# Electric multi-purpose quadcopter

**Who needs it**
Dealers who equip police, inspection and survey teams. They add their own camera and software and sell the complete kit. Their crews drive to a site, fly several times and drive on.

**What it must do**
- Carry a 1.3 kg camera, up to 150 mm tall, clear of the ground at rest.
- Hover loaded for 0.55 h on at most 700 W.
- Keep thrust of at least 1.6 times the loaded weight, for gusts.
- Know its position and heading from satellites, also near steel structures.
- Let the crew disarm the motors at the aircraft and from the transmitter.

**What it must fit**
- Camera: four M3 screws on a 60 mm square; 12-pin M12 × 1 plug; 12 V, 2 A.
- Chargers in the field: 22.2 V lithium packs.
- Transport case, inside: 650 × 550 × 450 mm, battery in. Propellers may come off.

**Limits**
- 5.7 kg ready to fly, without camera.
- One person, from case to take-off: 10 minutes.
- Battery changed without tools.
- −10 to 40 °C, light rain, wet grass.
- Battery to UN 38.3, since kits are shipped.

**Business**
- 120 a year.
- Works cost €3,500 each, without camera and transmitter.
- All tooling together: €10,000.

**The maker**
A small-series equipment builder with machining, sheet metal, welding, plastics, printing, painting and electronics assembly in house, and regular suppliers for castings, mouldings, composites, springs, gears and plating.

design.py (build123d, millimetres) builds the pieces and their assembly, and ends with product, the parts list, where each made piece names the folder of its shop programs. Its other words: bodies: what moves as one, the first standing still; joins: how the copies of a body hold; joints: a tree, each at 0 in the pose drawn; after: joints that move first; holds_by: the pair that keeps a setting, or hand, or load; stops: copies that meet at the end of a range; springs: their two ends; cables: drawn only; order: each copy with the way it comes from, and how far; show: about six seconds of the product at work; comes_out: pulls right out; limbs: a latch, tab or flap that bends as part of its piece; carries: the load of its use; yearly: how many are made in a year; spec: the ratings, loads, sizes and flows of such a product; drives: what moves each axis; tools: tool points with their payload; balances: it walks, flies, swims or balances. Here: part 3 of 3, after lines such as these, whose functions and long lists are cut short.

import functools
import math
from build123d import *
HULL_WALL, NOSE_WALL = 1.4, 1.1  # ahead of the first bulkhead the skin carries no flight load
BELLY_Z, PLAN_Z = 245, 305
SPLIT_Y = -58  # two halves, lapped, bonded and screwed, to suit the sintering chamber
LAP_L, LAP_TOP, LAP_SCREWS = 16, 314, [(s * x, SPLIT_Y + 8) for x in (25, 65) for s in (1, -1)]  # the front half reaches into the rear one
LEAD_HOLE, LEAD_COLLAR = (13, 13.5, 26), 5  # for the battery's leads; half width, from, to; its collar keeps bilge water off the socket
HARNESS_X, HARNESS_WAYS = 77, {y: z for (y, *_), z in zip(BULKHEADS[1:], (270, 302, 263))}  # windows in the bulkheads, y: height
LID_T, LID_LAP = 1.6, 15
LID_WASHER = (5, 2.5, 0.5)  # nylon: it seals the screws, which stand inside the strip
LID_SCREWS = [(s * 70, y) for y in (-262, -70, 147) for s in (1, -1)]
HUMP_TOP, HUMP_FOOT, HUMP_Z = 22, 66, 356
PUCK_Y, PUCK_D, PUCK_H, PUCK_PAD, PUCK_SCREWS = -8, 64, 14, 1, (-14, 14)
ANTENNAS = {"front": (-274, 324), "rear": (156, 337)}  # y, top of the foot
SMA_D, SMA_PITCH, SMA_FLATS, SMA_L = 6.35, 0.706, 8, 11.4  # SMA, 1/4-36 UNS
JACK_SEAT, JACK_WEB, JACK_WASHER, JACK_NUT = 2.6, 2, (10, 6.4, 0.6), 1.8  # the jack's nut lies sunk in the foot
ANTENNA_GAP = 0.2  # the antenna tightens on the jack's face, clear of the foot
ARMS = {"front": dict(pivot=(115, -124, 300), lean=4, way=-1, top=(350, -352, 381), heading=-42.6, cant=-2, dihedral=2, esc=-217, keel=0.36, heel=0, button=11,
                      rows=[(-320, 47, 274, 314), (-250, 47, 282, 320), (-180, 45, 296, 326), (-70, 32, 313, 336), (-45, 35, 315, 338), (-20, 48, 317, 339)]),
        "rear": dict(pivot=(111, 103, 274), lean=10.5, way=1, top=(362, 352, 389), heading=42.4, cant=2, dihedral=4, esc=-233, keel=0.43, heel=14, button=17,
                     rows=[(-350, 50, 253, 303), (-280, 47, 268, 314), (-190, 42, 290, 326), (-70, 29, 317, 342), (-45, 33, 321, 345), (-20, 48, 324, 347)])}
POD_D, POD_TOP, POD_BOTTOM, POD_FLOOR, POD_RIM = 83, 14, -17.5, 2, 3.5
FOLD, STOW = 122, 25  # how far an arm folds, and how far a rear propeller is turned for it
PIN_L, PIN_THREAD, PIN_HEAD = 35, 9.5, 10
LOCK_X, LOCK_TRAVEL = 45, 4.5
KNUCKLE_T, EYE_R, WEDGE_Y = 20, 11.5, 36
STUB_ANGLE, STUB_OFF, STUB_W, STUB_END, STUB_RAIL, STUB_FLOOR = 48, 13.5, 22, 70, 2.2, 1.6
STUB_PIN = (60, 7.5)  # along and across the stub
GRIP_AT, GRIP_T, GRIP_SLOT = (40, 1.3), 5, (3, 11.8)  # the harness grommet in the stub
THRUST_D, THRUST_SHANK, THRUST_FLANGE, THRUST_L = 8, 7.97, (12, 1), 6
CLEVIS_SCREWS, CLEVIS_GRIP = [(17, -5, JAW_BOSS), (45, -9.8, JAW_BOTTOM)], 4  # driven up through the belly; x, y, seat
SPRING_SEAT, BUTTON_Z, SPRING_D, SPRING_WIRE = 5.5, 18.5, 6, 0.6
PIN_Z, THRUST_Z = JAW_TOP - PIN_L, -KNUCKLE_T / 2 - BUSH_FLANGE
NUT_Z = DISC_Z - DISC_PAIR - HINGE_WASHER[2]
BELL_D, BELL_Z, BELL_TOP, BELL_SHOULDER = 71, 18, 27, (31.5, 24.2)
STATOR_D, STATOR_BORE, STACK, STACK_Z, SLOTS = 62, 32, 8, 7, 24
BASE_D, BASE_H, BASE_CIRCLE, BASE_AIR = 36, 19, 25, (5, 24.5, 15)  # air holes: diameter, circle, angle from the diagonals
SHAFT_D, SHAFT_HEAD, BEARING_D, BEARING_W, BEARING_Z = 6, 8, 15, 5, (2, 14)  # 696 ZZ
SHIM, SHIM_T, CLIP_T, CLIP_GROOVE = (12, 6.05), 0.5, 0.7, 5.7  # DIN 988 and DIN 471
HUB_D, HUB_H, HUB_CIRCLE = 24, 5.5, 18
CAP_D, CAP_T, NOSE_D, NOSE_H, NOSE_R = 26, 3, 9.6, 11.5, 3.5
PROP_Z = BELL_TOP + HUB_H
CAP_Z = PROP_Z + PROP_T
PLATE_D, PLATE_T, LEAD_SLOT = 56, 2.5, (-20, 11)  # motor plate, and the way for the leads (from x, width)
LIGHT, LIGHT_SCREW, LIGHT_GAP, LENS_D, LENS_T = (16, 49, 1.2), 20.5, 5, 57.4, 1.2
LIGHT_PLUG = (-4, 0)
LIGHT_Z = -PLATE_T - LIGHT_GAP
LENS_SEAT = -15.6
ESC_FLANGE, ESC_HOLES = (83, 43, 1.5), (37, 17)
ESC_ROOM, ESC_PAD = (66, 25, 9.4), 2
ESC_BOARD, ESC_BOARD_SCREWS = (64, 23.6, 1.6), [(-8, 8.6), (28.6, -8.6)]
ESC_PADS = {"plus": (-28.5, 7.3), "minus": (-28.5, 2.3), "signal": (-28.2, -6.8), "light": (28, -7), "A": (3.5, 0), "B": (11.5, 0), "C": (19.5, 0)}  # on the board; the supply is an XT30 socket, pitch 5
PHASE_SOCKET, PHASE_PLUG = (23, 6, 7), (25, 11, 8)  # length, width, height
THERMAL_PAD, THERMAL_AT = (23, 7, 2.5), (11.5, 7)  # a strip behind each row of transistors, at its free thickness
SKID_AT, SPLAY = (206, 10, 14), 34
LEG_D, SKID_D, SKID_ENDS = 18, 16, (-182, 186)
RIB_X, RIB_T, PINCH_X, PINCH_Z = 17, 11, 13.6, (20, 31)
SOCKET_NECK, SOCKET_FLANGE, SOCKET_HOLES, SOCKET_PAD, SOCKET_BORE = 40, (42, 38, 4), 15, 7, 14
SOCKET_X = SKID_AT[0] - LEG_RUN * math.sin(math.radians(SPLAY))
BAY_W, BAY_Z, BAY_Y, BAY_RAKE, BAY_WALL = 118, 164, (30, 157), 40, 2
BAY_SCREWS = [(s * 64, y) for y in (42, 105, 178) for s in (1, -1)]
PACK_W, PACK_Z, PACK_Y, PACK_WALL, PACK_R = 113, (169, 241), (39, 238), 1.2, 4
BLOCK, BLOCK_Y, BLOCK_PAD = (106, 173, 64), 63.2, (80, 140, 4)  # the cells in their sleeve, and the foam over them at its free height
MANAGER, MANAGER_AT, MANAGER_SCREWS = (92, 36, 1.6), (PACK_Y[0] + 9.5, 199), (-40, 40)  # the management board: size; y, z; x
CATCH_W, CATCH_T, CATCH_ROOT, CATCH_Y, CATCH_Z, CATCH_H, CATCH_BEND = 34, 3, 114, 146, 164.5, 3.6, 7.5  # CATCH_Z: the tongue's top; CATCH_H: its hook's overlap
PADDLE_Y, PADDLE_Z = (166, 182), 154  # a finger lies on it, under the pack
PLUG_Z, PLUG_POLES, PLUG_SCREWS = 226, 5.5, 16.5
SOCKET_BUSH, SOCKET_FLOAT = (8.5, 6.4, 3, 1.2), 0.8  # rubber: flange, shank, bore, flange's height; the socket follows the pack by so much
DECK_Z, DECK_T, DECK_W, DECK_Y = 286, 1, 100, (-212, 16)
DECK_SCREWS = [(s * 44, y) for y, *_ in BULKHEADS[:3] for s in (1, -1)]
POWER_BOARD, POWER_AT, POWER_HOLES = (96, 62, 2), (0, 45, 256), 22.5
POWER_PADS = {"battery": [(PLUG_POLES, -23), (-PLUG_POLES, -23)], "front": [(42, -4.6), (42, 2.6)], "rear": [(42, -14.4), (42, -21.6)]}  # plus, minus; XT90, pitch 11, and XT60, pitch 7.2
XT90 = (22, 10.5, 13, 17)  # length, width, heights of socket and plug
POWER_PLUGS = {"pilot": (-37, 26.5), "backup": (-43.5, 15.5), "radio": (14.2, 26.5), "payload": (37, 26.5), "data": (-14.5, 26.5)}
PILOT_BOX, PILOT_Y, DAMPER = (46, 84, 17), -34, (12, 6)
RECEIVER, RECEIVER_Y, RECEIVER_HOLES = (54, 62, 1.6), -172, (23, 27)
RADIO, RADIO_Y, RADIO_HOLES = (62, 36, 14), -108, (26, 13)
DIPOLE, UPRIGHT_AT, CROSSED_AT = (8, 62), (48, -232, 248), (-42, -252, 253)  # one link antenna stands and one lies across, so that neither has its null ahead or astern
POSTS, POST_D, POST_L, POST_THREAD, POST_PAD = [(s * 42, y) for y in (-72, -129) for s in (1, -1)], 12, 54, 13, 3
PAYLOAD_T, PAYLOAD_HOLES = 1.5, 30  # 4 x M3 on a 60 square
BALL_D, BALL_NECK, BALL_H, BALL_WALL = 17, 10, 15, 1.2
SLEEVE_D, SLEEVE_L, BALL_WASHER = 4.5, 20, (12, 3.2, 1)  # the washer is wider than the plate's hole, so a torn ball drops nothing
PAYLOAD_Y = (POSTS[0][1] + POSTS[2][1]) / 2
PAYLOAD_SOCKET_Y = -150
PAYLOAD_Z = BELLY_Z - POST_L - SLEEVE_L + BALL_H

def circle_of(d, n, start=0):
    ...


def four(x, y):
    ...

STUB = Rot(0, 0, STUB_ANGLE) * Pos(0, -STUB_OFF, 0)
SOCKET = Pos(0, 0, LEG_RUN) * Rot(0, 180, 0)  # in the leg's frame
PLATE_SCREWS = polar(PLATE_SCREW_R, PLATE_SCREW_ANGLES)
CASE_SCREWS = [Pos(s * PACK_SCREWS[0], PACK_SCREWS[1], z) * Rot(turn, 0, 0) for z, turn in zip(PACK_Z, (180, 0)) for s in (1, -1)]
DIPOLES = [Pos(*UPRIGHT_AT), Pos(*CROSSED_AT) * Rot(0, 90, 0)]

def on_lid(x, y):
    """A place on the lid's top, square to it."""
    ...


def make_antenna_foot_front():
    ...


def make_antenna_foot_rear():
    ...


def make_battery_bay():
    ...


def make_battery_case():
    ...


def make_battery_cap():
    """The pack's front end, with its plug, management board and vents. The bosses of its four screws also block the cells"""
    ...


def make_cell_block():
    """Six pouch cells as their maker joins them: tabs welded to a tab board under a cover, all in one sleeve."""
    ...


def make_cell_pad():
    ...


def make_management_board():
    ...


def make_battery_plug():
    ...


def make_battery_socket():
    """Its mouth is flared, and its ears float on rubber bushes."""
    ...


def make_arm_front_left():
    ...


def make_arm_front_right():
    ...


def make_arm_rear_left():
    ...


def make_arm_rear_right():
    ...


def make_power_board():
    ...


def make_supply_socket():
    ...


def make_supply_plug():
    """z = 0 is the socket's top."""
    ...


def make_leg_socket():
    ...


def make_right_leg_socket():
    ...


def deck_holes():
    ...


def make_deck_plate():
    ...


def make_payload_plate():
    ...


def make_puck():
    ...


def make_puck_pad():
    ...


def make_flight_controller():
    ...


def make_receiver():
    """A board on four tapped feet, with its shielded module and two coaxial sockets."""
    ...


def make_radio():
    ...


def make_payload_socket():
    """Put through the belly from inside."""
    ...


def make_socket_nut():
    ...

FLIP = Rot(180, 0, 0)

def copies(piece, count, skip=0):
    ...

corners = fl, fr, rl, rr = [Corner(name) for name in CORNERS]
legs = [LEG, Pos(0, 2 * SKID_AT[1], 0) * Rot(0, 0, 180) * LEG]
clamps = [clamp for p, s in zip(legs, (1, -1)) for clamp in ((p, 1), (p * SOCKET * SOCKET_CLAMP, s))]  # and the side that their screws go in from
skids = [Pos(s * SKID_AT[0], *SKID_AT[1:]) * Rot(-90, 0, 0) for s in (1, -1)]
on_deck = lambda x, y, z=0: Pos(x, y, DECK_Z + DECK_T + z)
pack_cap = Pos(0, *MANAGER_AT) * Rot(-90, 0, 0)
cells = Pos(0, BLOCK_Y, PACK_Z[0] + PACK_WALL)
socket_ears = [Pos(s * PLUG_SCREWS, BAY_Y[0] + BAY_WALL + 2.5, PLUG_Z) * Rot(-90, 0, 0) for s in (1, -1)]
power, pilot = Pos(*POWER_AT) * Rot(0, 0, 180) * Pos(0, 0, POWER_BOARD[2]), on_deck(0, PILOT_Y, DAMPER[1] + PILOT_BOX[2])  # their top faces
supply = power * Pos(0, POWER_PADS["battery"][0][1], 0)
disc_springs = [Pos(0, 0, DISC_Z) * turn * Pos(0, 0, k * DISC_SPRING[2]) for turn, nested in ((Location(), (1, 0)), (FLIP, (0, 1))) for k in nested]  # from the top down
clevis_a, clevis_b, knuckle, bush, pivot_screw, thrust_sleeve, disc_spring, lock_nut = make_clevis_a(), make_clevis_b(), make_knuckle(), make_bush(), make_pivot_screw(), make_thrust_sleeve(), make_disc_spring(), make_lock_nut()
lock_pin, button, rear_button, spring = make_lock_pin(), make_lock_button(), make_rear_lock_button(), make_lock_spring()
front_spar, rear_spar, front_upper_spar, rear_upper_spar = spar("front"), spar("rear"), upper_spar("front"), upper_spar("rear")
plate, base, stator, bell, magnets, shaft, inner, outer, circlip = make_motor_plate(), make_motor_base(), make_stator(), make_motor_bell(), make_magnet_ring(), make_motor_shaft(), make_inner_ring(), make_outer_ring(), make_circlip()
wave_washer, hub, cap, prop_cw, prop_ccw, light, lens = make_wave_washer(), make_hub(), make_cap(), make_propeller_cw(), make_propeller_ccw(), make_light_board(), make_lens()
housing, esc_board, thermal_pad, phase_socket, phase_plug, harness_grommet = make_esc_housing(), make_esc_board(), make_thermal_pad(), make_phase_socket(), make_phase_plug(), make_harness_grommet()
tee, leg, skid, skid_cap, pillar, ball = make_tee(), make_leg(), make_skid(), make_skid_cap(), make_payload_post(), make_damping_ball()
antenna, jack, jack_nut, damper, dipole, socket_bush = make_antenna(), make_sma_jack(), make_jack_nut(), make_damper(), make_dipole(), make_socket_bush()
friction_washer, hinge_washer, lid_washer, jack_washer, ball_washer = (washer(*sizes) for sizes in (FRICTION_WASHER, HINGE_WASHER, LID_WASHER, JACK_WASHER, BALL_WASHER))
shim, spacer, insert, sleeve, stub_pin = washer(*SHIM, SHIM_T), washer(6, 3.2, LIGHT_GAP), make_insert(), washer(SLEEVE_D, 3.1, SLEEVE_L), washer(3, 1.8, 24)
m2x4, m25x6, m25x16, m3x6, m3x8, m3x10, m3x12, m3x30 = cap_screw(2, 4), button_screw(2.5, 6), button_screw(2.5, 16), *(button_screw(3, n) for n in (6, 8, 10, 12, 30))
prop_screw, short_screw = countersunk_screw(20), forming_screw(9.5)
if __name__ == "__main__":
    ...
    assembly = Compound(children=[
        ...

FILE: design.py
        *[on_lid(x, y) * Pos(0, 0, -LID_T) * insert for x, y in LID_SCREWS],  # Lid insert
        *[on_lid(x, y) * lid_washer for x, y in LID_SCREWS],  # Lid washer
        *[on_lid(x, y) * Pos(0, 0, LID_WASHER[2]) * m25x6 for x, y in LID_SCREWS],  # Lid screw
        Pos(0, *ANTENNAS["front"]) * make_antenna_foot_front(),  # Antenna foot front-1
        Pos(0, *ANTENNAS["rear"]) * make_antenna_foot_rear(),  # Antenna foot rear-1
        *[Pos(0, y, z - JACK_SEAT - JACK_WEB) * jack for y, z in ANTENNAS.values()],  # Antenna jack
        *[Pos(0, y, z - JACK_SEAT) * jack_washer for y, z in ANTENNAS.values()],  # Jack washer
        *[Pos(0, y, z - JACK_SEAT + JACK_WASHER[2]) * jack_nut for y, z in ANTENNAS.values()],  # Jack nut
        *[Pos(0, y, z + ANTENNA_GAP) * antenna for y, z in ANTENNAS.values()],  # Antenna
        Pos(0, PUCK_Y, HUMP_Z) * make_puck_pad(),  # Puck pad-1
        Pos(0, PUCK_Y, HUMP_Z + PUCK_PAD) * make_puck(),  # Puck-1
        *[Pos(0, PUCK_Y + s, HUMP_Z - LID_T) * FLIP * m3x6 for s in PUCK_SCREWS],  # Puck screw
        # Fold joints
        *[c.hinge * clevis_a for c in (fl, rr)],  # Clevis A
        *[c.hinge * clevis_b for c in (fr, rl)],  # Clevis B
        *[c.hinge * Pos(x, c.hand * y, z - CLEVIS_GRIP) * FLIP * m3x10 for c in corners for x, y, z in CLEVIS_SCREWS],  # Clevis screw
        *[c.hinge * Pos(0, 0, PIN_Z) * pivot_screw for c in corners],  # Pivot screw
        *[c.swung * Pos(0, 0, KNUCKLE_T / 2) * friction_washer for c in corners],  # Friction washer
        *[c.hinge * Pos(0, 0, THRUST_Z) * thrust_sleeve for c in corners],  # Thrust sleeve
        *[c.hinge * place * disc_spring for c in corners for place in disc_springs],  # Disc spring
        *[c.hinge * Pos(0, 0, NUT_Z) * hinge_washer for c in corners],  # Pivot washer
        *[c.hinge * Pos(0, 0, NUT_Z) * FLIP * lock_nut for c in corners],  # Pivot nut
        *[c.lock * lock_pin for c in corners],  # Lock pin
        *[c.lock * Pos(0, 0, SPRING_SEAT) * spring for c in corners],  # Lock spring

        *[c.lock * Pos(0, 0, BUTTON_Z) * button for c in (fl, fr)],  # Lock button
        *[c.lock * Pos(0, 0, BUTTON_Z) * rear_button for c in (rl, rr)],  # Rear lock button
        *[c.knuckle * knuckle for c in corners],  # Knuckle
        *[c.swung * turn * Pos(0, 0, KNUCKLE_T / 2) * bush for c in corners for turn in (Location(), FLIP)],  # Pivot bush
        *[c.knuckle * STUB * Pos(STUB_PIN[0], -STUB_PIN[1], -12) * stub_pin for c in corners],  # Knuckle pin
        *[c.knuckle * STUB * Location(Plane.YZ.offset(GRIP_AT[0])) * harness_grommet for c in corners],  # Harness grommet
        # Arms and speed controllers
        fl.beam * make_arm_front_left(),  # Arm front left-1
        fr.beam * make_arm_front_right(),  # Arm front right-1
        rl.beam * make_arm_rear_left(),  # Arm rear left-1
        rr.beam * make_arm_rear_right(),  # Arm rear right-1
        *[seat * front_spar for c in (fl, fr) for seat in c.flat_seats],  # Front spar
        *[seat * rear_spar for c in (rl, rr) for seat in c.flat_seats],  # Rear spar
        *[seat * front_upper_spar for c in (fl, fr) for seat in c.rod_seats],  # Front upper spar
        *[seat * rear_upper_spar for c in (rl, rr) for seat in c.rod_seats],  # Rear upper spar
        *[c.esc * housing for c in corners],  # Controller housing
        *[c.esc_board * esc_board for c in corners],  # Controller board
        *[c.phases * phase_socket for c in corners],  # Phase socket
        *[c.phases * Pos(0, 0, PHASE_SOCKET[2]) * phase_plug for c in corners],  # Phase plug
        *[c.esc * Pos(THERMAL_AT[0], s * THERMAL_AT[1], ESC_ROOM[2] - THERMAL_PAD[2]) * thermal_pad for c in corners for s in (1, -1)],  # Thermal pad
        *[c.esc_board * Pos(x, -y, ESC_BOARD[2]) * m2x4 for c in corners for x, y in ESC_BOARD_SCREWS],  # Board screw
        *[c.esc * Pos(x, y, 0) * insert for c in corners for x, y in four(*ESC_HOLES)],  # Arm insert
        *[c.esc * Pos(x, y, ESC_FLANGE[2]) * m25x6 for c in corners for x, y in four(*ESC_HOLES)],  # Housing screw
        # Motors, lights and propellers
        *[c.motor * plate for c in corners],  # Motor plate
        *[c.motor * Pos(x, y, POD_FLOOR) * m25x6 for c in corners for x, y in PLATE_SCREWS],  # Plate screw
        *[c.motor * base for c in corners],  # Motor base
        *[c.motor * Pos(x, y, -PLATE_T) * FLIP * m3x8 for c in corners for x, y in circle_of(BASE_CIRCLE, 4)],  # Motor screw
        *[c.motor * stator for c in corners],  # Stator
        *[c.motor * Pos(0, 0, z) * outer for c in corners for z in BEARING_Z],  # Bearing outer ring
        *[c.motor * Pos(0, 0, z) * inner for c in corners for z in BEARING_Z],  # Bearing inner ring
        *[c.rotor * shaft for c in corners],  # Motor shaft
        *[c.rotor * Pos(0, 0, BASE_H) * wave_washer for c in corners],  # Wave washer
        *[c.rotor * Pos(0, 0, BEARING_Z[0] - SHIM_T) * shim for c in corners],  # Shim
        *[c.rotor * Pos(0, 0, BEARING_Z[0] - SHIM_T - CLIP_T) * circlip for c in corners],  # Circlip
        *[c.rotor * bell for c in corners],  # Motor bell
        *[c.rotor * magnets for c in corners],  # Magnet ring
        *[c.rotor * Pos(0, 0, BELL_TOP) * hub for c in (fl, rr)],  # Red hub
        *[c.rotor * Pos(0, 0, BELL_TOP) * hub for c in (fr, rl)],  # Black hub
        *[c.rotor * Pos(0, 0, PROP_Z) * prop_cw for c in (fl, rr)],  # Propeller CW
        *[c.rotor * Pos(0, 0, PROP_Z) * prop_ccw for c in (fr, rl)],  # Propeller CCW
        *[c.rotor * Pos(0, 0, CAP_Z) * cap for c in (fl, rr)],  # Red cap
        *[c.rotor * Pos(0, 0, CAP_Z) * cap for c in (fr, rl)],  # Black cap
        *[c.rotor * Pos(x, y, CAP_Z + CAP_T) * prop_screw for c in corners for x, y in circle_of(HUB_CIRCLE, 4, 45)],  # Propeller screw
        *[c.motor * Pos(x, y, LIGHT_Z) * spacer for c in corners for x, y in circle_of(2 * LIGHT_SCREW, 2, 90)],  # Light spacer
        *[c.light * light for c in corners],  # Light board
        *[c.motor * lens for c in corners],  # Lens
        *[c.motor * Pos(x, y, LENS_SEAT) * FLIP * m25x16 for c in corners for x, y in circle_of(2 * LIGHT_SCREW, 2, 90)],  # Lens screw
        # Landing gear
        legs[0] * SOCKET * make_leg_socket(),  # Leg socket-1
        legs[1] * SOCKET * make_right_leg_socket(),  # Right leg socket-1
        *[Pos(s * SOCKET_X + x, SKID_AT[1] + y, BELLY_Z + SOCKET_PAD) * m3x12 for s in (1, -1) for x, y in four(SOCKET_HOLES, SOCKET_HOLES)],  # Socket screw
        *[p * leg for p in legs],  # Leg
        *[p * tee for p in legs],  # Tee
        *[clamp * Pos(PINCH_X, -s * RIB_T / 2, z) * Rot(s * 90, 0, 0) * m3x10 for clamp, s in clamps for z in PINCH_Z],  # Pinch screw
        *[p * skid for p in skids],  # Skid
        *[p * Pos(0, 0, SKID_ENDS[0]) * skid_cap for p in skids],  # Black skid cap
        *[p * Pos(0, 0, SKID_ENDS[1]) * FLIP * skid_cap for p in skids],  # Red skid cap
        # Battery
        Location() * make_battery_bay(),  # Battery bay-1
        *[Pos(x, y, BELLY_Z - 2.5) * FLIP * short_screw for x, y in BAY_SCREWS],  # Bay screw
        Pos(0, BAY_Y[0] + BAY_WALL, PLUG_Z) * make_battery_socket(),  # Battery socket-1
        *[ear * socket_bush for ear in socket_ears],  # Socket bush
        *[ear * Pos(0, 0, SOCKET_BUSH[3]) * short_screw for ear in socket_ears],  # Battery socket screw
        Location() * make_battery_case(),  # Battery case-1
        Location() * make_battery_cap(),  # Battery cap-1
        *[place * short_screw for place in CASE_SCREWS],  # Case screw
        cells * make_cell_block(),  # Cell block-1
        cells * Pos(0, BLOCK[1] / 2, BLOCK[2]) * make_cell_pad(),  # Cell pad-1
        pack_cap * make_management_board(),  # Management board-1
        *[pack_cap * Pos(x, 0, MANAGER[2]) * short_screw for x in MANAGER_SCREWS],  # Management board screw
        Pos(0, PACK_Y[0], PLUG_Z) * make_battery_plug(),  # Battery plug-1
        # Avionics
        power * Pos(0, 0, -POWER_BOARD[2]) * make_power_board(),  # Power board-1
        supply * make_supply_socket(),  # Supply socket-1
        supply * Pos(0, 0, XT90[2]) * make_supply_plug(),  # Supply plug-1
        *[power * Pos(x, y, 0) * short_screw for x, y in four(POWER_HOLES, POWER_HOLES)],  # Power board screw
        Pos(0, 0, DECK_Z) * make_deck_plate(),  # Deck plate-1
        *[on_deck(x, y) * short_screw for x, y in DECK_SCREWS],  # Deck screw
        *[on_deck(x, y + PILOT_Y) * damper for x, y in four(15, 33)],  # Damper
        on_deck(0, PILOT_Y, DAMPER[1]) * make_flight_controller(),  # Flight controller-1
        on_deck(0, RECEIVER_Y) * make_receiver(),  # Satellite receiver-1
        on_deck(0, RADIO_Y) * make_radio(),  # Data radio-1
        *[Pos(x, y, DECK_Z) * FLIP * m3x6 for x, y in deck_holes()[len(DECK_SCREWS):]],  # Unit screw
        *[place * dipole for place in DIPOLES],  # Link antenna
        # Payload mount
        *[Pos(x, y, BELLY_Z) * pillar for x, y in POSTS],  # Payload post
        *[Pos(x, y, BELLY_Z + POST_PAD) * m3x12 for x, y in POSTS],  # Post screw
        Pos(0, PAYLOAD_Y, PAYLOAD_Z) * make_payload_plate(),  # Payload plate-1
        *[Pos(x, y, PAYLOAD_Z) * ball for x, y in POSTS],  # Payload damper
        *[Pos(x, y, PAYLOAD_Z - BALL_H) * sleeve for x, y in POSTS],  # Damper sleeve
        *[Pos(x, y, PAYLOAD_Z - BALL_H) * FLIP * ball_washer for x, y in POSTS],  # Payload washer
        *[Pos(x, y, PAYLOAD_Z - BALL_H - BALL_WASHER[2]) * FLIP * m3x30 for x, y in POSTS],  # Payload screw
        Pos(0, PAYLOAD_SOCKET_Y, BELLY_Z + HULL_WALL) * make_payload_socket(),  # Payload socket-1
        Pos(0, PAYLOAD_SOCKET_Y, BELLY_Z) * make_socket_nut(),  # Socket nut-1
    ])


# ================================================================ Product
def at(place, x=0, y=0, z=0):
    return [round(v, 3) for v in (place * Pos(x, y, z)).position]


def way(place, x=0, y=0, z=0):
    return [round(v, 6) for v in ((place * Pos(x, y, z)).position - place.position).normalized()]


def put(what, side=None, travel=30):
    return {"put": [what] if isinstance(what, str) else what, **({"from": list(side), "travel": travel} if side else {})}


def group(name, steps, side, travel):
    return [{"group": name, "steps": steps}, put("@" + name, side, travel)]


def made(name, material, finish, **more):
    return {name: {"folder": name.lower().replace(" ", "_"), "material": material, "finish": finish, **more}}


def unit(name, sold_as, material, finish, grams, **more):
    return {name: {"bought": sold_as, "material": material, "finish": finish, "grams": grams, **more}}


def thread(male, d, pitch, z0, z1, x=0, y=0):
    return {"male": male, "d": d, "pitch": pitch, "from": [x, y, z0], "to": [x, y, z1]}


def lead(d, finish, *corners):
    """A cable that runs straight from corner to corner (body, point), with bends of 3.5 diameters."""
    points = [Vector(p) for _, p in corners]
    runs = [(b - a).normalized() for a, b in zip(points, points[1:])]
    through = [(corners[0][0], points[0], runs[0])]
    for (body, _), p, a, b in zip(corners[1:], points[1:], runs, runs[1:]):
        reach = 3.5 * d * math.tan(math.radians(a.get_angle(b) / 2))
        through += [(body, p - a * reach, a), (body, p + b * reach, b)]
    through.append((corners[-1][0], points[-1], runs[-1]))
    return {"d": d, "finish": finish, "through": [[body, [round(v, 2) for v in p], [round(v, 3) for v in run]] for body, p, run in through]}


def on(body, *points):
    return [(body, p) for p in points]


def harness(c):
    """What runs from the hull through one fold joint and along its arm: supply, signal, three phases and the light's pair."""
    arm, s, ahead, board, top, stub = f"arm {c.name}", c.side, ARMS[c.end]["way"], c.esc_board, ESC_BOARD[2], c.knuckle * STUB
    front_way, middle_way, rear_way = HARNESS_WAYS
    leads = []
    for k, (pad, d, finish, lane) in enumerate((("plus", 3.4, "red rubber", 0), ("minus", 3.4, "black rubber", -4.2), ("signal", 2, "white rubber", 3.6))):
        window = lambda y, on_by=0: (s * HARNESS_X, y + on_by, HARNESS_WAYS[y] + lane)
        if pad == "signal":
            x, y, z = at(pilot, s * 15, ahead * 35)
            start = [(x, y, z - 4), (x, y, z + 9), (s * 58, y, z + 9)] + ([(s * 66, y, window(front_way)[2] + 5), window(front_way, 8)] if c.end == "front" else [(s * 60, 18, 310), (s * 84, 38, 310), (s * (HARNESS_X + 4), rear_way - 7, window(rear_way)[2] + 2)])
        else:
            x, y, z = at(power, -s * POWER_PADS[c.end][k][0], POWER_PADS[c.end][k][1])
            over = window(middle_way)[2]  # high enough to clear the plug
            start = [(x, y, z), (x, y, over)]
            start += ([(s * HARNESS_X, y, over), window(middle_way, -14), (s * 73, SPLIT_Y, 276 + lane), window(front_way, 14)] if c.end == "front"
                      else [(s * (HARNESS_X + lane), y, over), (s * (HARNESS_X + lane), rear_way - 13, window(rear_way)[2])])
        # The loop inside the hull pays out as the arm folds. The braided sleeve that binds the three leads from there to the grommet is not drawn
        inside = lambda x, depth, z: at(c.hinge, x, -c.hand * (depth - lane), z + lane)
        if c.end == "front":
            loop = [window(front_way, -16), inside(22, 55, -36), inside(50, 55, -33), inside(50, 55, 0), inside(22, 55, 0)]
        else:
            loop = [window(rear_way, 16), inside(2, 84, -3), inside(30, 92, 0), inside(22, 34, 0)]
        x, y = ESC_PADS[pad]
        low = (board.inverse() * stub * Pos(STUB_END, 2, c.hand * lane)).position.Z
        leads.append(lead(d, finish, *on("hull", *start, *loop), *on(arm, at(c.knuckle, 23, 5, c.hand * lane), at(stub, STUB_END - 11, 2.4, c.hand * lane), at(board, x, y, low), at(board, x, y, top))))
    exit_z = ESC_ROOM[2] - ESC_PAD - top - PHASE_SOCKET[2] - 2.4
    # The phase leads leave their plug inward and turn round, which gives the slack to lift the controller clear.
    for lane in (-3.3, 0, 3.3):
        x = ESC_PADS["B"][0] - PHASE_PLUG[0] / 2
        leads.append(lead(3, "black rubber", *on(arm, at(c.esc, x, lane, exit_z), at(c.esc, x - 11, lane, exit_z), at(c.esc, x - 11, lane, exit_z - 22.5),
                                                 at(c.motor, -50, lane, 1.9), at(c.motor, -33.5, lane, 1.9), at(c.motor, -25, lane, STACK_Z - 2.6))))
    x, y = ESC_PADS["light"]
    for finish, k in (("red rubber", 0.5), ("black rubber", -0.5)):
        leads.append(lead(0.9, finish, *on(arm, at(board, x, y - k, top), at(board, x, y - k, 16), at(c.motor, -62, 5.4, 1.5 + k), at(c.motor, -36 + k, 5.4, 1.5 + k), at(c.motor, -33 + k, 5.4, -5.5 + k),
                                           at(c.light, -20, -4 - k, 3.2), at(c.light, LIGHT_PLUG[0], LIGHT_PLUG[1] - k, 3.2))))
    return leads


def battery_links():
    """The block's two flat leads, 15 x 1.6 in their sleeves, and its balance ribbon cross the pack, so that they are bolted and plugged with the cap laid aside."""
    face, z, run = MANAGER_AT[0] + MANAGER[2], MANAGER_AT[1], BLOCK_Y - 6.5
    across_to = lambda x0, z0, x1, y1, z1: [(x0, BLOCK_Y, z0), (x0, run, z0), (x1, run, z1), (x1, y1, z1)]
    to_plug = lambda x: [(x, face, z + 15), (x, run, z + 15), (x, run, PLUG_Z + 0.5), (x, PACK_Y[0] + 10, PLUG_Z + 0.5)]
    paths = [(1.6, "red rubber", across_to(-45, z + 20, -PLUG_POLES, PACK_Y[0] + 10, PLUG_Z)), (1.6, "black rubber", across_to(-28, z - 15, 24, face, z - 5)), (1.6, "black rubber", to_plug(PLUG_POLES)),
             (1, "white rubber", across_to(20, z + 9, -24, face, z + 4)), (0.8, "white rubber", to_plug(0))]
    return [lead(d, finish, *on("battery", *path)) for d, finish, path in paths]


def hull_leads():
    plug = lambda name, z=0: at(power, *POWER_PLUGS[name], z)
    aerial = lambda x, z: at(on_deck(x, RECEIVER_Y - RECEIVER[1] / 2 + 6, 17 + z))
    jack = lambda end, z: (0, ANTENNAS[end][0], ANTENNAS[end][1] - JACK_SEAT - JACK_WEB - 12 + z)
    outlet = lambda x, y: [(x, PAYLOAD_SOCKET_Y + y, 268), (x, PAYLOAD_SOCKET_Y + y, BELLY_Z + HULL_WALL + 6.5)]
    radio, receiver, coax, rise = on_deck(0, RADIO_Y), on_deck(0, RECEIVER_Y), "#b98a5a plastic", sum(LEAD_HOLE[1:]) / 2
    side = lambda s, y, x: [at(radio, s * RADIO[0] / 2, y, 6), at(radio, s * x, y, 6)]
    upright, crossed = DIPOLES
    # The battery's leads rise through belly and notch and arch down to their plug, which passes both: the bay comes off with them.
    arch = lambda x, top=sum(XT90[2:]): [(-x, rise, PLUG_Z + 6), (-x, rise, at(supply, z=top + 20)[2]), at(supply, x, 0, top + 20), at(supply, x, 0, top)]
    paths = [(5.5, "red rubber", arch(PLUG_POLES)), (5.5, "black rubber", arch(-PLUG_POLES)),
             (1.6, "white rubber", [(0, rise, PLUG_Z + 6), (0, rise, 270), (0, 28, 280), (12, 28, 282), plug("data", 18), plug("data")]),
             (3, "black rubber", [plug("pilot"), plug("pilot", 44), (24, 24, 325), at(pilot, 5, 35, 15), at(pilot, 5, 35, -4)]),
             (3, "black rubber", [plug("backup"), plug("backup", 52), (8, 30, 331), at(pilot, -5, 35, 21), at(pilot, -5, 35, -4)]),
             (2.4, "red rubber", [plug("radio"), plug("radio", 35), (-28, 12, 293), (-28, -78, 293), at(radio, -24, RADIO[1] / 2 + 6, 6), at(radio, -24, RADIO[1] / 2, 6)]),
             # The payload's socket has three leads: 12 V, control and trigger from the flight controller, and video to the radio.
             (2.4, "red rubber", [plug("payload"), plug("payload", 22), (-24, -30, 279), (-8, -90, 268), *outlet(0, 3)]),
             (2.4, "grey rubber", [at(pilot, -15, -27, -4), at(pilot, -15, -27, 9), at(pilot, -38.5, -27, 9), at(pilot, -38.5, -27, -42), (-16, -95, 268), *outlet(-3, -1)]),
             (2, "blue rubber", [*side(1, -14, 38.5), at(radio, 38.5, -14, -19), *outlet(3, -1)]),
             (3, "black rubber", [(0, PUCK_Y, HUMP_Z + PUCK_PAD), (0, PUCK_Y, 342), (10, 62, 337), (38, 62, 328), at(pilot, 42, 27, 16), at(pilot, 15, 27, 16), at(pilot, 15, 27, -4)]),
             (2.4, "grey rubber", [at(pilot, 5, -35, -4), at(pilot, 5, -35, 10), at(receiver, 0, 28, 26), at(receiver, 0, 28, 12)]),
             (2.4, "grey rubber", [at(pilot, -5, -35, -4), at(pilot, -5, -35, 10), at(radio, -7.5, 12, 33), at(radio, -7.5, 12, RADIO[2])]),
             (1.8, coax, [aerial(10, 0), aerial(10, 9), (24, -222, 308), (24, -250, 270), jack("front", -36), jack("front", 0)]),
             (1.8, coax, [aerial(-10, 0), aerial(-10, 10), (-36, -170, 313), (-32, -70, 325), (-36, 60, 316), (0, 130, 306), jack("rear", -12), jack("rear", 0)]),
             (1.8, coax, [*side(1, -6, 44), (42, -200, 298), at(upright, y=14, z=DIPOLE[1] + 7), at(upright, z=DIPOLE[1] + 7), at(upright, z=DIPOLE[1])]),
             (1.8, coax, [*side(-1, -6, 44), (-42, -218, 293), at(crossed, -6, 12, -10), at(crossed, z=-10), at(crossed)])]
    return [lead(d, finish, *on("hull", *path)) for d, finish, path in paths]


ABOVE, BELOW, AFT, AHEAD = (0, 0, 1), (0, 0, -1), (0, 1, 0), (0, -1, 0)


def rotor_copies(c):
    return [c["Motor shaft"], c["Wave washer"], c["Shim"], c["Circlip"], c["Motor bell"], c["Magnet ring"], *c.some("Bearing inner ring", 2), c.hub, c.propeller, c.cap, *c.some("Propeller screw", 4)]


def arm_copies(c):
    once = ["Knuckle", "Knuckle pin", "Friction washer", "Harness grommet", "Controller housing", "Controller board", "Phase socket", "Phase plug", "Motor plate", "Motor base", "Stator", "Light board", "Lens"]
    twice, fourfold = ["Pivot bush", "Thermal pad", "Board screw", "Bearing outer ring", "Light spacer", "Lens screw"], ["Arm insert", "Housing screw", "Plate screw", "Motor screw"]
    return [c.shell, *c.rods, *c.flats, *(c[p] for p in once), *(k for p in twice for k in c.some(p, 2)), *(k for p in fourfold for k in c.some(p, 4))]


def corner_joins(c):
    return [[c.clevis, c.hull, "glue"], [c["Friction washer"], c["Knuckle"], "glue"], [c["Knuckle"], c.shell, "glue"], [c["Knuckle pin"], c["Knuckle"], "press"], *([k, c.shell, "glue"] for k in c.rods + c.flats), [c["Stator"], c["Motor base"], "glue"],
            [c["Motor shaft"], c["Motor bell"], "press"], [c["Magnet ring"], c["Motor bell"], "glue"], [c["Circlip"], c["Motor shaft"], "snap"], [c["Harness grommet"], c["Knuckle"], "glue"], [c["Phase socket"], c["Controller board"], "solder"],
            *([k, c["Knuckle"], "press"] for k in c.some("Pivot bush", 2)), *([k, c.shell, "press"] for k in c.some("Arm insert", 4)), *([k, c["Controller housing"], "glue"] for k in c.some("Thermal pad", 2)),
            *([k, c["Motor base"], "press"] for k in c.some("Bearing outer ring", 2)), *([k, c["Motor shaft"], "glue"] for k in c.some("Bearing inner ring", 2))]


def stowed(c):
    """A rear arm folds under the front arm of its side, with its propeller turned along it."""
    front = corners[c.number - 3]
    return {f"lock {front.name}": LOCK_TRAVEL, f"fold {front.name}": FOLD - front.folded, f"rotor {c.name}": STOW} if c.end == "rear" else {}


def corner_joints(c):
    keeps = [c["Friction washer"], c.clevis] if c.folded else [c["Lock pin"], c["Knuckle"]]
    return [{"name": f"lock {c.name}", "type": "slide", "on": "hull", "moves": f"lock {c.name}", "at": at(c.lock), "axis": way(c.lock, z=-1), "range": [0, LOCK_TRAVEL]},
            {"name": f"fold {c.name}", "type": "hinge", "on": "hull", "moves": f"arm {c.name}", "at": at(c.hinge), "axis": way(c.hinge, z=c.hand), "range": [-c.folded, FOLD - c.folded],
             "after": {f"lock {c.name}": LOCK_TRAVEL, **stowed(c)}, "holds_by": keeps},
            {"name": f"rotor {c.name}", "type": "hinge", "on": f"arm {c.name}", "moves": f"rotor {c.name}", "at": at(c.motor, z=STACK_Z), "axis": way(c.motor, z=c.turn)}]


def corner_stops(c):
    return [*({"joint": f"fold {c.name}", "at": end - c.folded, "between": [c["Knuckle"], c.clevis]} for end in (0, FOLD)),
            {"joint": f"lock {c.name}", "at": 0, "between": [c["Lock pin"], c.clevis]}, {"joint": f"lock {c.name}", "at": LOCK_TRAVEL, "between": [c.button, c.clevis]}]


def arm_steps(c):
    """An arm is built on the bench. One flat covers the hole of the knuckle's pin, so the flats follow the pin; the leads are threaded and plugged before the controller closes the beam."""
    up, down, over, under = way(c.motor, z=1), way(c.motor, z=-1), way(c.esc, z=1), way(c.esc, z=-1)
    pin_up, pin_down, outward = way(c.hinge, z=1), way(c.hinge, z=-1), way(c.hinge, y=c.hand)
    (top_bush, low_bush), (low_ring, top_ring) = c.some("Pivot bush", 2), zip(c.some("Bearing outer ring", 2), c.some("Bearing inner ring", 2))
    knuckle = [put(c["Knuckle"]), put(top_bush, pin_up, 8), put(low_bush, pin_down, 8), put(c["Friction washer"], pin_up, 5), put(c["Harness grommet"], way(c.knuckle, z=1), 22)]
    controller = [put(c["Controller housing"]), put(c.some("Thermal pad", 2), under, 12), *group(f"board {c.name}", [put(c["Controller board"]), put(c["Phase socket"], under, 5)], under, 20),
                  put(c.some("Board screw", 2), under, 12), put(c["Phase plug"], under, 10)]
    bell = [put(c["Motor bell"]), put(c["Motor shaft"], up, 35), put(c["Magnet ring"], down, 8), put(c["Wave washer"], down, 22)]
    motor = [put(c["Motor base"]), put(list(low_ring), down, 10), put(list(top_ring), up, 8), put(c["Stator"], up, 18), *group(f"bell {c.name}", bell, up, 25), put(c["Shim"], down, 5), put(c["Circlip"], down, 5)]
    rods, flats = ([put(k, way(seat, z=-1), 320) for k, seat in zip(*pair)] for pair in ((c.rods, c.rod_seats), (c.flats, c.flat_seats)))
    arm = [put(c.shell), put(c.some("Arm insert", 4), over, 8), *rods, *group(f"knuckle {c.name}", knuckle, way(c.knuckle * STUB, x=-1), 60), put(c["Knuckle pin"], pin_down, 50), *flats,
           put(c["Motor plate"], down, 22), put(c.some("Plate screw", 4), up, 20),
           *group(f"motor {c.name}", motor, up, 20), put(c.some("Motor screw", 4), down, 25), put(c.some("Light spacer", 2), down, 20), put(c["Light board"], down, 15), put(c["Lens"], down, 12), put(c.some("Lens screw", 2), down, 20),
           *group(f"controller {c.name}", controller, over, 25), put(c.some("Housing screw", 4), over, 10)]
    return [{"put": [c["Thrust sleeve"]], "path": [[THRUST_L * v for v in pin_up], [40 * v for v in outward]]}, *group(f"arm {c.name}", arm, outward, 60), put(c["Pivot screw"], pin_up, 70),
            *(put(k, pin_down, 45) for k in (*c.some("Disc spring", 4), c["Pivot washer"], c["Pivot nut"])), put(c["Lock pin"], pin_down, 80), put(c["Lock spring"], pin_up, 45), put(c.button, pin_up, 30)]


def propeller_steps(c):
    return [put(k, way(c.motor, z=1), 25) for k in (c.hub, c.propeller, c.cap, c.some("Propeller screw", 4))]


def leg_steps(n, place):
    up, pinch_screws = way(place, z=1), copies("Pinch screw", 4, 4 * n - 4)
    foot = [put(f"Tee-{n}"), put(f"Skid-{n}", AFT, 220), put(f"Black skid cap-{n}", AHEAD, 30), put(f"Red skid cap-{n}", AFT, 30), put(f"Leg-{n}", up, 30), put(pinch_screws[:2], way(place, y=-1), 15)]
    return [put(LEG_SOCKETS[n], BELOW, 10), put(copies("Socket screw", 4, 4 * n - 4), ABOVE, 12), *group(f"leg {n}", foot, way(place, z=-1), 30), put(pinch_screws[2:], AHEAD, 15)]


LEG_SOCKETS = {1: "Leg socket-1", 2: "Right leg socket-1"}
WHITE, GREY, BLACK, ANODISED = "#e4e4e0 paint", "#7d8088 paint", "#1f1f21 paint", "black anodised"
AL6061, AL7075 = "aluminium 6061-T6", "aluminium 7075-T6"
PULTRUDED = "of pultruded unidirectional carbon fibre, 130 GPa, cut to length and chamfered"
MOTOR_KIT = "frameless brushless outrunner motor kit 6208, 24 slots 28 poles, 190 KV, 22.2 V, 14 A rated, 30 A peak"
CONNECTOR, ROUND_SOCKET = "keyed blind-mate battery connector, anti-spark, 2 poles of 120 A and 2 for data", "round payload socket with its nut, M12 x 1, 12 pins, 1.5 A each"
JACK, PHASE_PAIR, SUPPLY_PAIR = "SMA bulkhead jack with its nut, crimped on RG178", "keyed three-pole motor connector, 30 A, board socket and angled plug", "XT90 connector, 90 A, 120 A peak, board socket and plug"
STANDARD = {"Lid insert": "INSERT M2.5x4", "Arm insert": "INSERT M2.5x4", "Lid screw": "ISO7380 M2.5x6", "Housing screw": "ISO7380 M2.5x6", "Board screw": "ISO4762 M2x4", "Puck screw": "ISO7380 M3x6", "Unit screw": "ISO7380 M3x6",
            "Motor screw": "ISO7380 M3x8", "Socket screw": "ISO7380 M3x12", "Pinch screw": "ISO7380 M3x10", "Post screw": "ISO7380 M3x12", "Lens screw": "ISO7380 M2.5x16", "Payload screw": "ISO7380 M3x30",
            "Propeller screw": "ISO10642 M3x20", "Clevis screw": "ISO7380 M3x10", "Plate screw": "ISO7380 M2.5x6", "Pivot nut": "ISO7040 M5",
            **dict.fromkeys(("Lap screw", "Case screw", "Bay screw", "Battery socket screw", "Management board screw", "Power board screw", "Deck screw"), "TAPPING 2.9x9.5"),
            "Bearing outer ring": "BEARING 696", "Bearing inner ring": "BEARING 696"}
BRIGHT = ("Lid screw", "Housing screw", "Pinch screw")

product = {
    "name": "Electric multi-purpose quadcopter",
    "yearly": 120,
    "pieces": {
        **made("Hull front", "PA12", WHITE), **made("Hull rear", "PA12", WHITE), **made("Lid", "ASA", "#e4e4e0 plastic"), **made("Battery bay", "PA12", WHITE),
        **made("Antenna foot front", "PA12", BLACK), **made("Antenna foot rear", "PA12", BLACK), **made("Battery case", "PA12", BLACK), **made("Battery cap", "PA12", BLACK),
        **{k: v for c in corners for k, v in made(f"Arm {c.name}", "PA12", GREY if c.end == "front" else WHITE).items()},
        **made("Clevis A", AL7075, ANODISED), **made("Clevis B", AL7075, ANODISED), **made("Knuckle", AL7075, WHITE),
        **made("Lock pin", "stainless steel 303", "stainless steel", threads=[thread(True, 3, 0.5, BUTTON_Z + 1.2, BUTTON_Z + 6)]),
        **{k: v for name in ("Lock button", "Rear lock button") for k, v in made(name, AL6061, ANODISED, threads=[thread(False, 3, 0.5, 0, 7.2)]).items()},
        **made("Thrust sleeve", "stainless steel 303", "stainless steel"), **made("Lock spring", "stainless steel 304", "stainless steel"), **made("Harness grommet", "rubber EPDM", "black rubber"),
        **made("Controller housing", AL6061, ANODISED), **made("Controller board", "FR4", "green"), **made("Power board", "FR4", "green"), **made("Light board", "FR4", "white"), **made("Lens", "resin", "clear"),
        **made("Motor plate", AL6061, ANODISED), **made("Motor base", AL6061, ANODISED), **made("Motor bell", AL6061, ANODISED), **made("Motor shaft", "stainless steel 420", "stainless steel"),
        **made("Red hub", AL6061, "#a8161f anodised", folder="hub"), **made("Black hub", AL6061, ANODISED, folder="hub"),
        **made("Red cap", AL6061, "#a8161f anodised", folder="cap"), **made("Black cap", AL6061, ANODISED, folder="cap"),
        **made("Leg socket", AL6061, ANODISED), **made("Right leg socket", AL6061, ANODISED), **made("Tee", AL6061, ANODISED),
        **made("Black skid cap", "rubber EPDM", "black rubber", folder="skid_cap"), **made("Red skid cap", "rubber EPDM", "#d0281e rubber", folder="skid_cap"),
        **made("Deck plate", "aluminium 5052-H32", ANODISED), **made("Payload plate", "aluminium 5052-H32", WHITE), **made("Payload post", "acetal (POM)", "white plastic"),
        **{name: {"bought": size, **({"finish": "zinc steel" if name in BRIGHT else "blackened steel"} if size.startswith("ISO") else {})} for name, size in STANDARD.items()},
        **unit("Stator", MOTOR_KIT, "copper on silicon steel", "copper", 105), **unit("Magnet ring", MOTOR_KIT, "steel ring with neodymium magnets", "black paint", 52),
        **unit("Propeller CW", "carbon propeller 23 x 8.8 inch, clockwise", "carbon fibre on foam", "#3b3a38 plastic", 42),
        **unit("Propeller CCW", "carbon propeller 23 x 8.8 inch, anticlockwise", "carbon fibre on foam", "#3b3a38 plastic", 42),
        **unit("Shim", "shim ring 6 x 12 x 0.5, steel, DIN 988", "steel", "steel", 0.33),
        **unit("Circlip", "shaft circlip DIN 471 6 x 0.7, groove 5.7 x 0.8", "spring steel", "blackened spring steel", 0.14, flexible=True),
        **unit("Wave washer", "wave spring washer 6.2 x 8.8 x 0.15, free height 1.3, 15 N at 1", "spring steel", "spring steel", 0.04, flexible=True),
        **unit("Friction washer", "friction washer 12.2 x 17 x 1.3, clutch lining", "phenolic laminate", "brown plastic", 0.2),
        **unit("Disc spring", "disc spring DIN 2093 A, 12.5 x 6.2 x 0.7, free height 1, 660 N", "spring steel", "blackened spring steel", 0.51),
        **unit("Pivot washer", "shim ring 6 x 12 x 1, steel, DIN 988", "steel", "steel", 0.66),
        **unit("Lid washer", "nylon sealing washer 2.5 x 5 x 0.5", "PA6", "white plastic", 0.01),
        **unit("Pivot screw", "shoulder screw 6 x 35, M5, ISO 7379, 12.9", "alloy steel 12.9", "blackened steel", 11.5, threads=[thread(True, 5, 0.8, -2.4, -PIN_THREAD)]),
        **unit("Pivot bush", "flanged plain bush 6 x 8 x 6, flange 12, plastic", "filled PA6 with solid lubricant", "dark grey plastic", 0.28),
        **unit("Knuckle pin", "slotted spring pin ISO 8752 3 x 24, heavy duty, 6.32 kN", "spring steel", "oiled spring steel", 0.8, flexible=True),
        **unit("Light spacer", "aluminium round spacer M3 x 5, plain, outside 6", "aluminium", "plain aluminium", 0.27),
        **unit("Thermal pad", "self-adhesive thermal gap pad 23 x 7 x 2.5, 5 W/mK", "silicone", "light blue rubber", 1.1),
        **unit("Leg", "carbon fibre tube 18 x 16, cut to length", "carbon fibre", "#2c2c2e plastic", 21), **unit("Skid", "carbon fibre tube 16 x 14, cut to length", "carbon fibre", "#2c2c2e plastic", 26),
        **unit("Front spar", f"flat 10 x 2 {PULTRUDED}", "carbon fibre", "#2c2c2e plastic", 7.6), **unit("Rear spar", f"flat 10 x 2 {PULTRUDED}", "carbon fibre", "#2c2c2e plastic", 8.6),
        **unit("Front upper spar", f"rod 5 {PULTRUDED}", "carbon fibre", "#2c2c2e plastic", 7.5), **unit("Rear upper spar", f"rod 6 {PULTRUDED}", "carbon fibre", "#2c2c2e plastic", 11.9),
        **unit("Phase socket", PHASE_PAIR, "PA6 and gilded brass", "yellow plastic", 1.6), **unit("Phase plug", PHASE_PAIR, "PA6 and gilded brass", "yellow plastic", 2.4),
        **unit("Supply socket", SUPPLY_PAIR, "PA6 and gilded brass", "yellow plastic", 6), **unit("Supply plug", SUPPLY_PAIR, "PA6 and gilded brass", "yellow plastic", 8),
        **unit("Lid seal", "self-adhesive EPDM sponge strip 5 x 4", "foam", "#85878d rubber", 8),

        **unit("Antenna", "helical GNSS antenna L1/L2, 28 x 48, active 3.3 V, SMA", "ABS over a helix", "black plastic", 19, threads=[thread(False, SMA_D, SMA_PITCH, 0, SMA_L - JACK_SEAT - JACK_WEB - ANTENNA_GAP)]),
        **unit("Antenna jack", JACK, "brass", "gold", 3, threads=[thread(True, SMA_D, SMA_PITCH, 0, SMA_L)]), **unit("Jack nut", JACK, "brass", "gold", 0.35, threads=[thread(False, SMA_D, SMA_PITCH, 0, JACK_NUT)]),
        **unit("Jack washer", "nylon sealing washer 6.4 x 10 x 0.6", "PA6", "white plastic", 0.03),
        **unit("Puck", "GNSS receiver and compass puck with safety switch, CAN, 5 V 0.5 W", "ABS", "#6d6c72 plastic", 42, threads=[thread(False, 3, 0.5, 0.1 - PUCK_PAD, 6, y=y) for y in PUCK_SCREWS]),
        **unit("Puck pad", "foam gasket 44 x 10 x 1.5", "foam", "black rubber", 0.5),
        **unit("Flight controller", "flight controller with three inertial units and barometer, on its carrier, 5 V 3 W", "aluminium and PC", "dark grey plastic", 75),
        **unit("Damper", "self-adhesive silicone gel damper 12 x 6", "silicone", "blue rubber", 0.8),
        **unit("Satellite receiver", "dual-antenna RTK receiver module, 5 V 1 W", "FR4", "blue plastic", 28, threads=[thread(False, 3, 0.5, 0, 6, *p) for p in four(*RECEIVER_HOLES)]),
        **unit("Data radio", "control, telemetry and video radio 2.4 GHz, 9 to 30 V, 4 W", "aluminium", ANODISED, 56, threads=[thread(False, 3, 0.5, 0, 6, *p) for p in four(*RADIO_HOLES)]),
        **unit("Link antenna", "sleeve dipole antenna 2.4 GHz, 8 x 62", "TPU over brass", "black plastic", 5),
        **unit("Cell block", "lithium polymer battery 6S 22.2 V 22 Ah, 10 C, sleeved, with insulated leads, balance plug and thermistor", "lithium polymer in foil", "blue plastic", 2330),
        **unit("Cell pad", "self-adhesive foam pad 80 x 140 x 4", "foam", "black rubber", 2),
        **unit("Management board", "6S battery protection and management module, 120 A, with 150 A fuse, balancer, thermistor and CAN", "FR4", "green plastic", 32),
        **unit("Battery plug", CONNECTOR, "PA6 and gilded brass", "yellow plastic", 12), **unit("Battery socket", CONNECTOR, "PA6 and gilded brass", "yellow plastic", 16),
        **unit("Socket bush", "rubber bush on a steel core, flange 8.5, for a 6.4 mm hole, bore 3", "rubber EPDM", "black rubber", 0.25),
        **unit("Payload damper", "hollow silicone damping ball 17 x 15 for a 10 mm hole, 2.2 N/mm", "silicone", "light grey rubber", 1.1),
        **unit("Damper sleeve", "aluminium round spacer M3 x 20, plain, outside 4.5", "aluminium", "plain aluminium", 0.45),
        **unit("Payload washer", "mudguard washer M3, 12 x 1, zinc steel", "mild steel", "zinc steel", 0.8),
        **unit("Payload socket", ROUND_SOCKET, "zinc alloy, nickel plated", "nickel", 6.3, threads=[thread(True, 12, 1, 0, -9.5)]),
        **unit("Socket nut", ROUND_SOCKET, "brass, nickel plated", "nickel", 1, threads=[thread(False, 12, 1, 0, -2)])},
    "bodies": {
        "hull": ["Hull front-1", "Hull rear-1"],
        **{f"arm {c.name}": arm_copies(c) for c in corners},
        **{f"rotor {c.name}": rotor_copies(c) for c in corners},
        **{f"lock {c.name}": [c["Lock pin"], c.button] for c in corners},
        "battery": ["Battery case-1", "Battery cap-1", *copies("Case screw", 4), "Cell block-1", "Cell pad-1", "Management board-1", *copies("Management board screw", 2), "Battery plug-1"]},
    "joins": [
        ["Hull front-1", "Hull rear-1", "glue"], ["Lid seal-1", "Hull front-1", "glue"], ["Lid seal-1", "Hull rear-1", "glue"],
        *([k, "Hull front-1" if y < SPLIT_Y else "Hull rear-1", "press"] for k, (_, y) in zip(copies("Lid insert", 6), LID_SCREWS)),
        *([f"Antenna foot {end}-1", "Lid-1", "glue"] for end in ANTENNAS), *([k, "Hull front-1", "glue"] for k in copies("Link antenna", 2)),
        *(join for c in corners for join in corner_joins(c)),
        *([f"Leg-{n}", socket, "clamp"] for n, socket in LEG_SOCKETS.items()),
        *([f"{a}-{n}", f"{b}-{n}", how] for n in (1, 2) for a, b, how in (("Leg", "Tee", "clamp"), ("Skid", "Tee", "glue"), ("Black skid cap", "Skid", "press"), ("Red skid cap", "Skid", "press"))),
        ["Battery plug-1", "Battery cap-1", "glue"], ["Cell pad-1", "Cell block-1", "glue"], ["Supply socket-1", "Power board-1", "solder"],
        *([k, to, "glue"] for k in copies("Damper", 4) for to in ("Deck plate-1", "Flight controller-1"))],
    "joints": [
        *(joint for c in corners for joint in corner_joints(c)),
        {"name": "battery", "type": "slide", "on": "hull", "moves": "battery", "at": [0, PACK_Y[0], sum(PACK_Z) / 2], "axis": AFT, "range": [0, 165], "comes_out": True,
         "after": {"catch": CATCH_BEND}, "holds_by": ["Battery bay-1", "Battery case-1"]}],
    "limbs": [{"name": "catch", "of": "Battery bay-1", "box": [[-CATCH_W / 2 - 0.5, CATCH_ROOT, PADDLE_Z - CATCH_T - 1], [CATCH_W / 2 + 0.5, PADDLE_Y[1] + 1, PACK_Z[0]]],
               "at": [0, CATCH_ROOT, CATCH_Z - CATCH_T / 2], "axis": [-1, 0, 0], "range": [0, CATCH_BEND]}],
    "stops": [*(stop for c in corners for stop in corner_stops(c)), {"joint": "battery", "at": 0, "between": ["Battery cap-1", "Battery bay-1"]}],
    "springs": [{"copy": c["Lock spring"], "from": ["hull", at(c.lock, z=SPRING_SEAT)], "to": [f"lock {c.name}", at(c.lock, z=BUTTON_Z)]} for c in corners],
    # Direct drive, 0.050 N m an ampere. Hover with payload: 19 N at 2,590 rpm, 0.52 N m, 11 A. Full throttle on a fresh battery: 44 N at 3,900 rpm, 1.2 N m, 25 A.
    "drives": [{"joint": f"rotor {c.name}", "by": [c["Stator"], c["Magnet ring"]], "rated": 0.65, "peak": 1.2, "speed": 3900 * 6, "brake": False} for c in corners],
    "tools": [{"on": "Payload plate-1", "at": [0, PAYLOAD_Y, PAYLOAD_Z - PAYLOAD_T / 2], "payload_kg": 1.3}],
    "carries": [{"on": ["Payload plate-1"], "newtons": 13}],
    "balances": True,  # it flies
    # Rails:
    #   22.2 V from six cells of 22 Ah through the management board with its fuse and the blind-mate connector; 31 A in hover, 100 A in bursts; two 10 AWG leads and an XT90 plug to the power board.
    #   22.2 V, 25 A at most, from an XT60 socket on the power board to an XT30 on each controller board, by a 14 AWG pair through the fold joint.
    #   5 V, 3 A, twice, from the power board to the flight controller, which feeds the puck and the satellite receiver; the receiver feeds 3.3 V up both coaxial leads.
    #   22.2 V through a 1 A fuse of its own to the radio, so that no fault of a payload or a converter reaches the control link.
    #   12 V, 2 A, from a converter that feeds nothing else, through a fuse to the payload socket.
    # Each motor is plugged into its controller board by three 16 AWG leads. It has no brake or encoder: the board reads the voltage induced in the windings.
    # A shunt and a thermistor on each controller let its processor hold the current to 25 A, and cut off a stalled or hot motor alone.
    # Each controller takes its throttle from the flight controller by a twisted pair, and feeds its pod's light board through a 200 mA fuse.
    # Battery current, voltage and cell data reach the flight controller through the power board's two plugs; the radio has a coaxial lead to each link antenna.
    # Signal pairs and looms are drawn as one cable each, and the plugs on the lighter cables' ends are not drawn
    # Stop: the puck's safety switch and the transmitter's guarded switch each take the throttle from all four controllers, and pulling the battery isolates everything.
    "cables": [*hull_leads(), *(k for c in corners for k in harness(c)), *battery_links()],
    "order": [
        put("Hull front-1"), put("Hull rear-1", AFT, LAP_L + 4), put(copies("Lap screw", 4), BELOW, 15), *(put(k, way(on_lid(*p), z=1), 8) for k, p in zip(copies("Lid insert", 6), LID_SCREWS)),
        *({"put": [c.clevis], "path": [[-22 * c.side, 0, 0], [-38 * c.side, *{"front": (-1.3, 3), "rear": (0, 9)}[c.end]], [0, 0, 80]]} for c in corners), *(put(c.some("Clevis screw", 2), way(c.hinge, z=-1), 45) for c in corners),
        put(copies("Link antenna", 2), ABOVE, 20), put("Payload socket-1", ABOVE, 15), put("Socket nut-1", BELOW, 12),
        *(step for n, place in enumerate(legs, 1) for step in leg_steps(n, place)),
        *group("bay", [put("Battery bay-1"), put("Battery socket-1", AFT, 25), put(copies("Socket bush", 2), AFT, 8), put(copies("Battery socket screw", 2), AFT, 15)], BELOW, 15), put(copies("Bay screw", 6), BELOW, 15),
        put(copies("Payload post", 4), BELOW, 10), put(copies("Post screw", 4), ABOVE, 15),
        *group("payload mount", [put("Payload plate-1"), put(copies("Payload damper", 4), BELOW, 10), put(copies("Damper sleeve", 4), BELOW, 25)], BELOW, 10),
        put(copies("Payload washer", 4), BELOW, 10), put(copies("Payload screw", 4), BELOW, 35),
        *(step for c in corners for step in arm_steps(c)),
        *group("power", [put("Power board-1"), put("Supply socket-1", ABOVE, 5)], ABOVE, 100), put(copies("Power board screw", 4), ABOVE, 15), put("Supply plug-1", ABOVE, 15),
        *group("deck", [put("Deck plate-1"), put(["Satellite receiver-1", "Data radio-1"], ABOVE, 10), put(copies("Unit screw", 8), BELOW, 10), put(copies("Damper", 4), ABOVE, 10), put("Flight controller-1", ABOVE, 10)], ABOVE, 60),
        put(copies("Deck screw", 6), ABOVE, 15), put("Lid seal-1", ABOVE, 10),
        *group("lid", [put("Lid-1"), put([f"Antenna foot {end}-1" for end in ANTENNAS], ABOVE, 15), put(copies("Antenna jack", 2), BELOW, 25),
                       *(put(copies(piece, 2), ABOVE, 12) for piece in ("Jack washer", "Jack nut", "Antenna")),
                       put("Puck pad-1", ABOVE, 5), put("Puck-1", ABOVE, 10), put(copies("Puck screw", 2), BELOW, 10)], ABOVE, 40),
        *(put(k, way(on_lid(*p), z=1), 10) for piece in ("Lid washer", "Lid screw") for k, p in zip(copies(piece, 6), LID_SCREWS)),
        *(step for c in corners for step in propeller_steps(c)),
        *group("battery", [put("Battery case-1"), *group("cells", [put("Cell block-1"), put("Cell pad-1", ABOVE, 5)], AHEAD, 200),
                           *group("battery end", [put("Battery cap-1"), put("Battery plug-1", AFT, 25), put("Management board-1", AFT, 20), put(copies("Management board screw", 2), AFT, 15)], AHEAD, 30),
                           put(copies("Case screw", 2), BELOW, 12), put(copies("Case screw", 2, 2), ABOVE, 12)], AFT, 175)],
    "show": [
        {"move": {"lock front left": LOCK_TRAVEL}, "seconds": 0.2}, {"move": {"fold front left": -fl.folded}, "seconds": 0.5}, {"move": {"lock front left": 0}, "light": True, "seconds": 0.2},
        {"move": {f"rotor {c.name}": 2880 + STOW * (c.end == "rear") for c in corners}, "seconds": 3, "steady": True},
        {"move": {f"lock {c.name}": LOCK_TRAVEL for c in corners}, "seconds": 0.3},
        *({"move": {f"fold {c.name}": FOLD - c.folded for c in pair}, "seconds": 1.1} for pair in ((fl, fr), (rl, rr)))],
    "spec": {"grams": 5700, "volts": 22.2, "watts": 700, "run_hours": 0.55, "mates": [["Payload plate-1", "holes 60"]],
             "loads": [{"on": c["Motor base"], "newtons": 44, "way": way(c.motor, z=1), "at": at(c.motor)} for c in corners]},
}
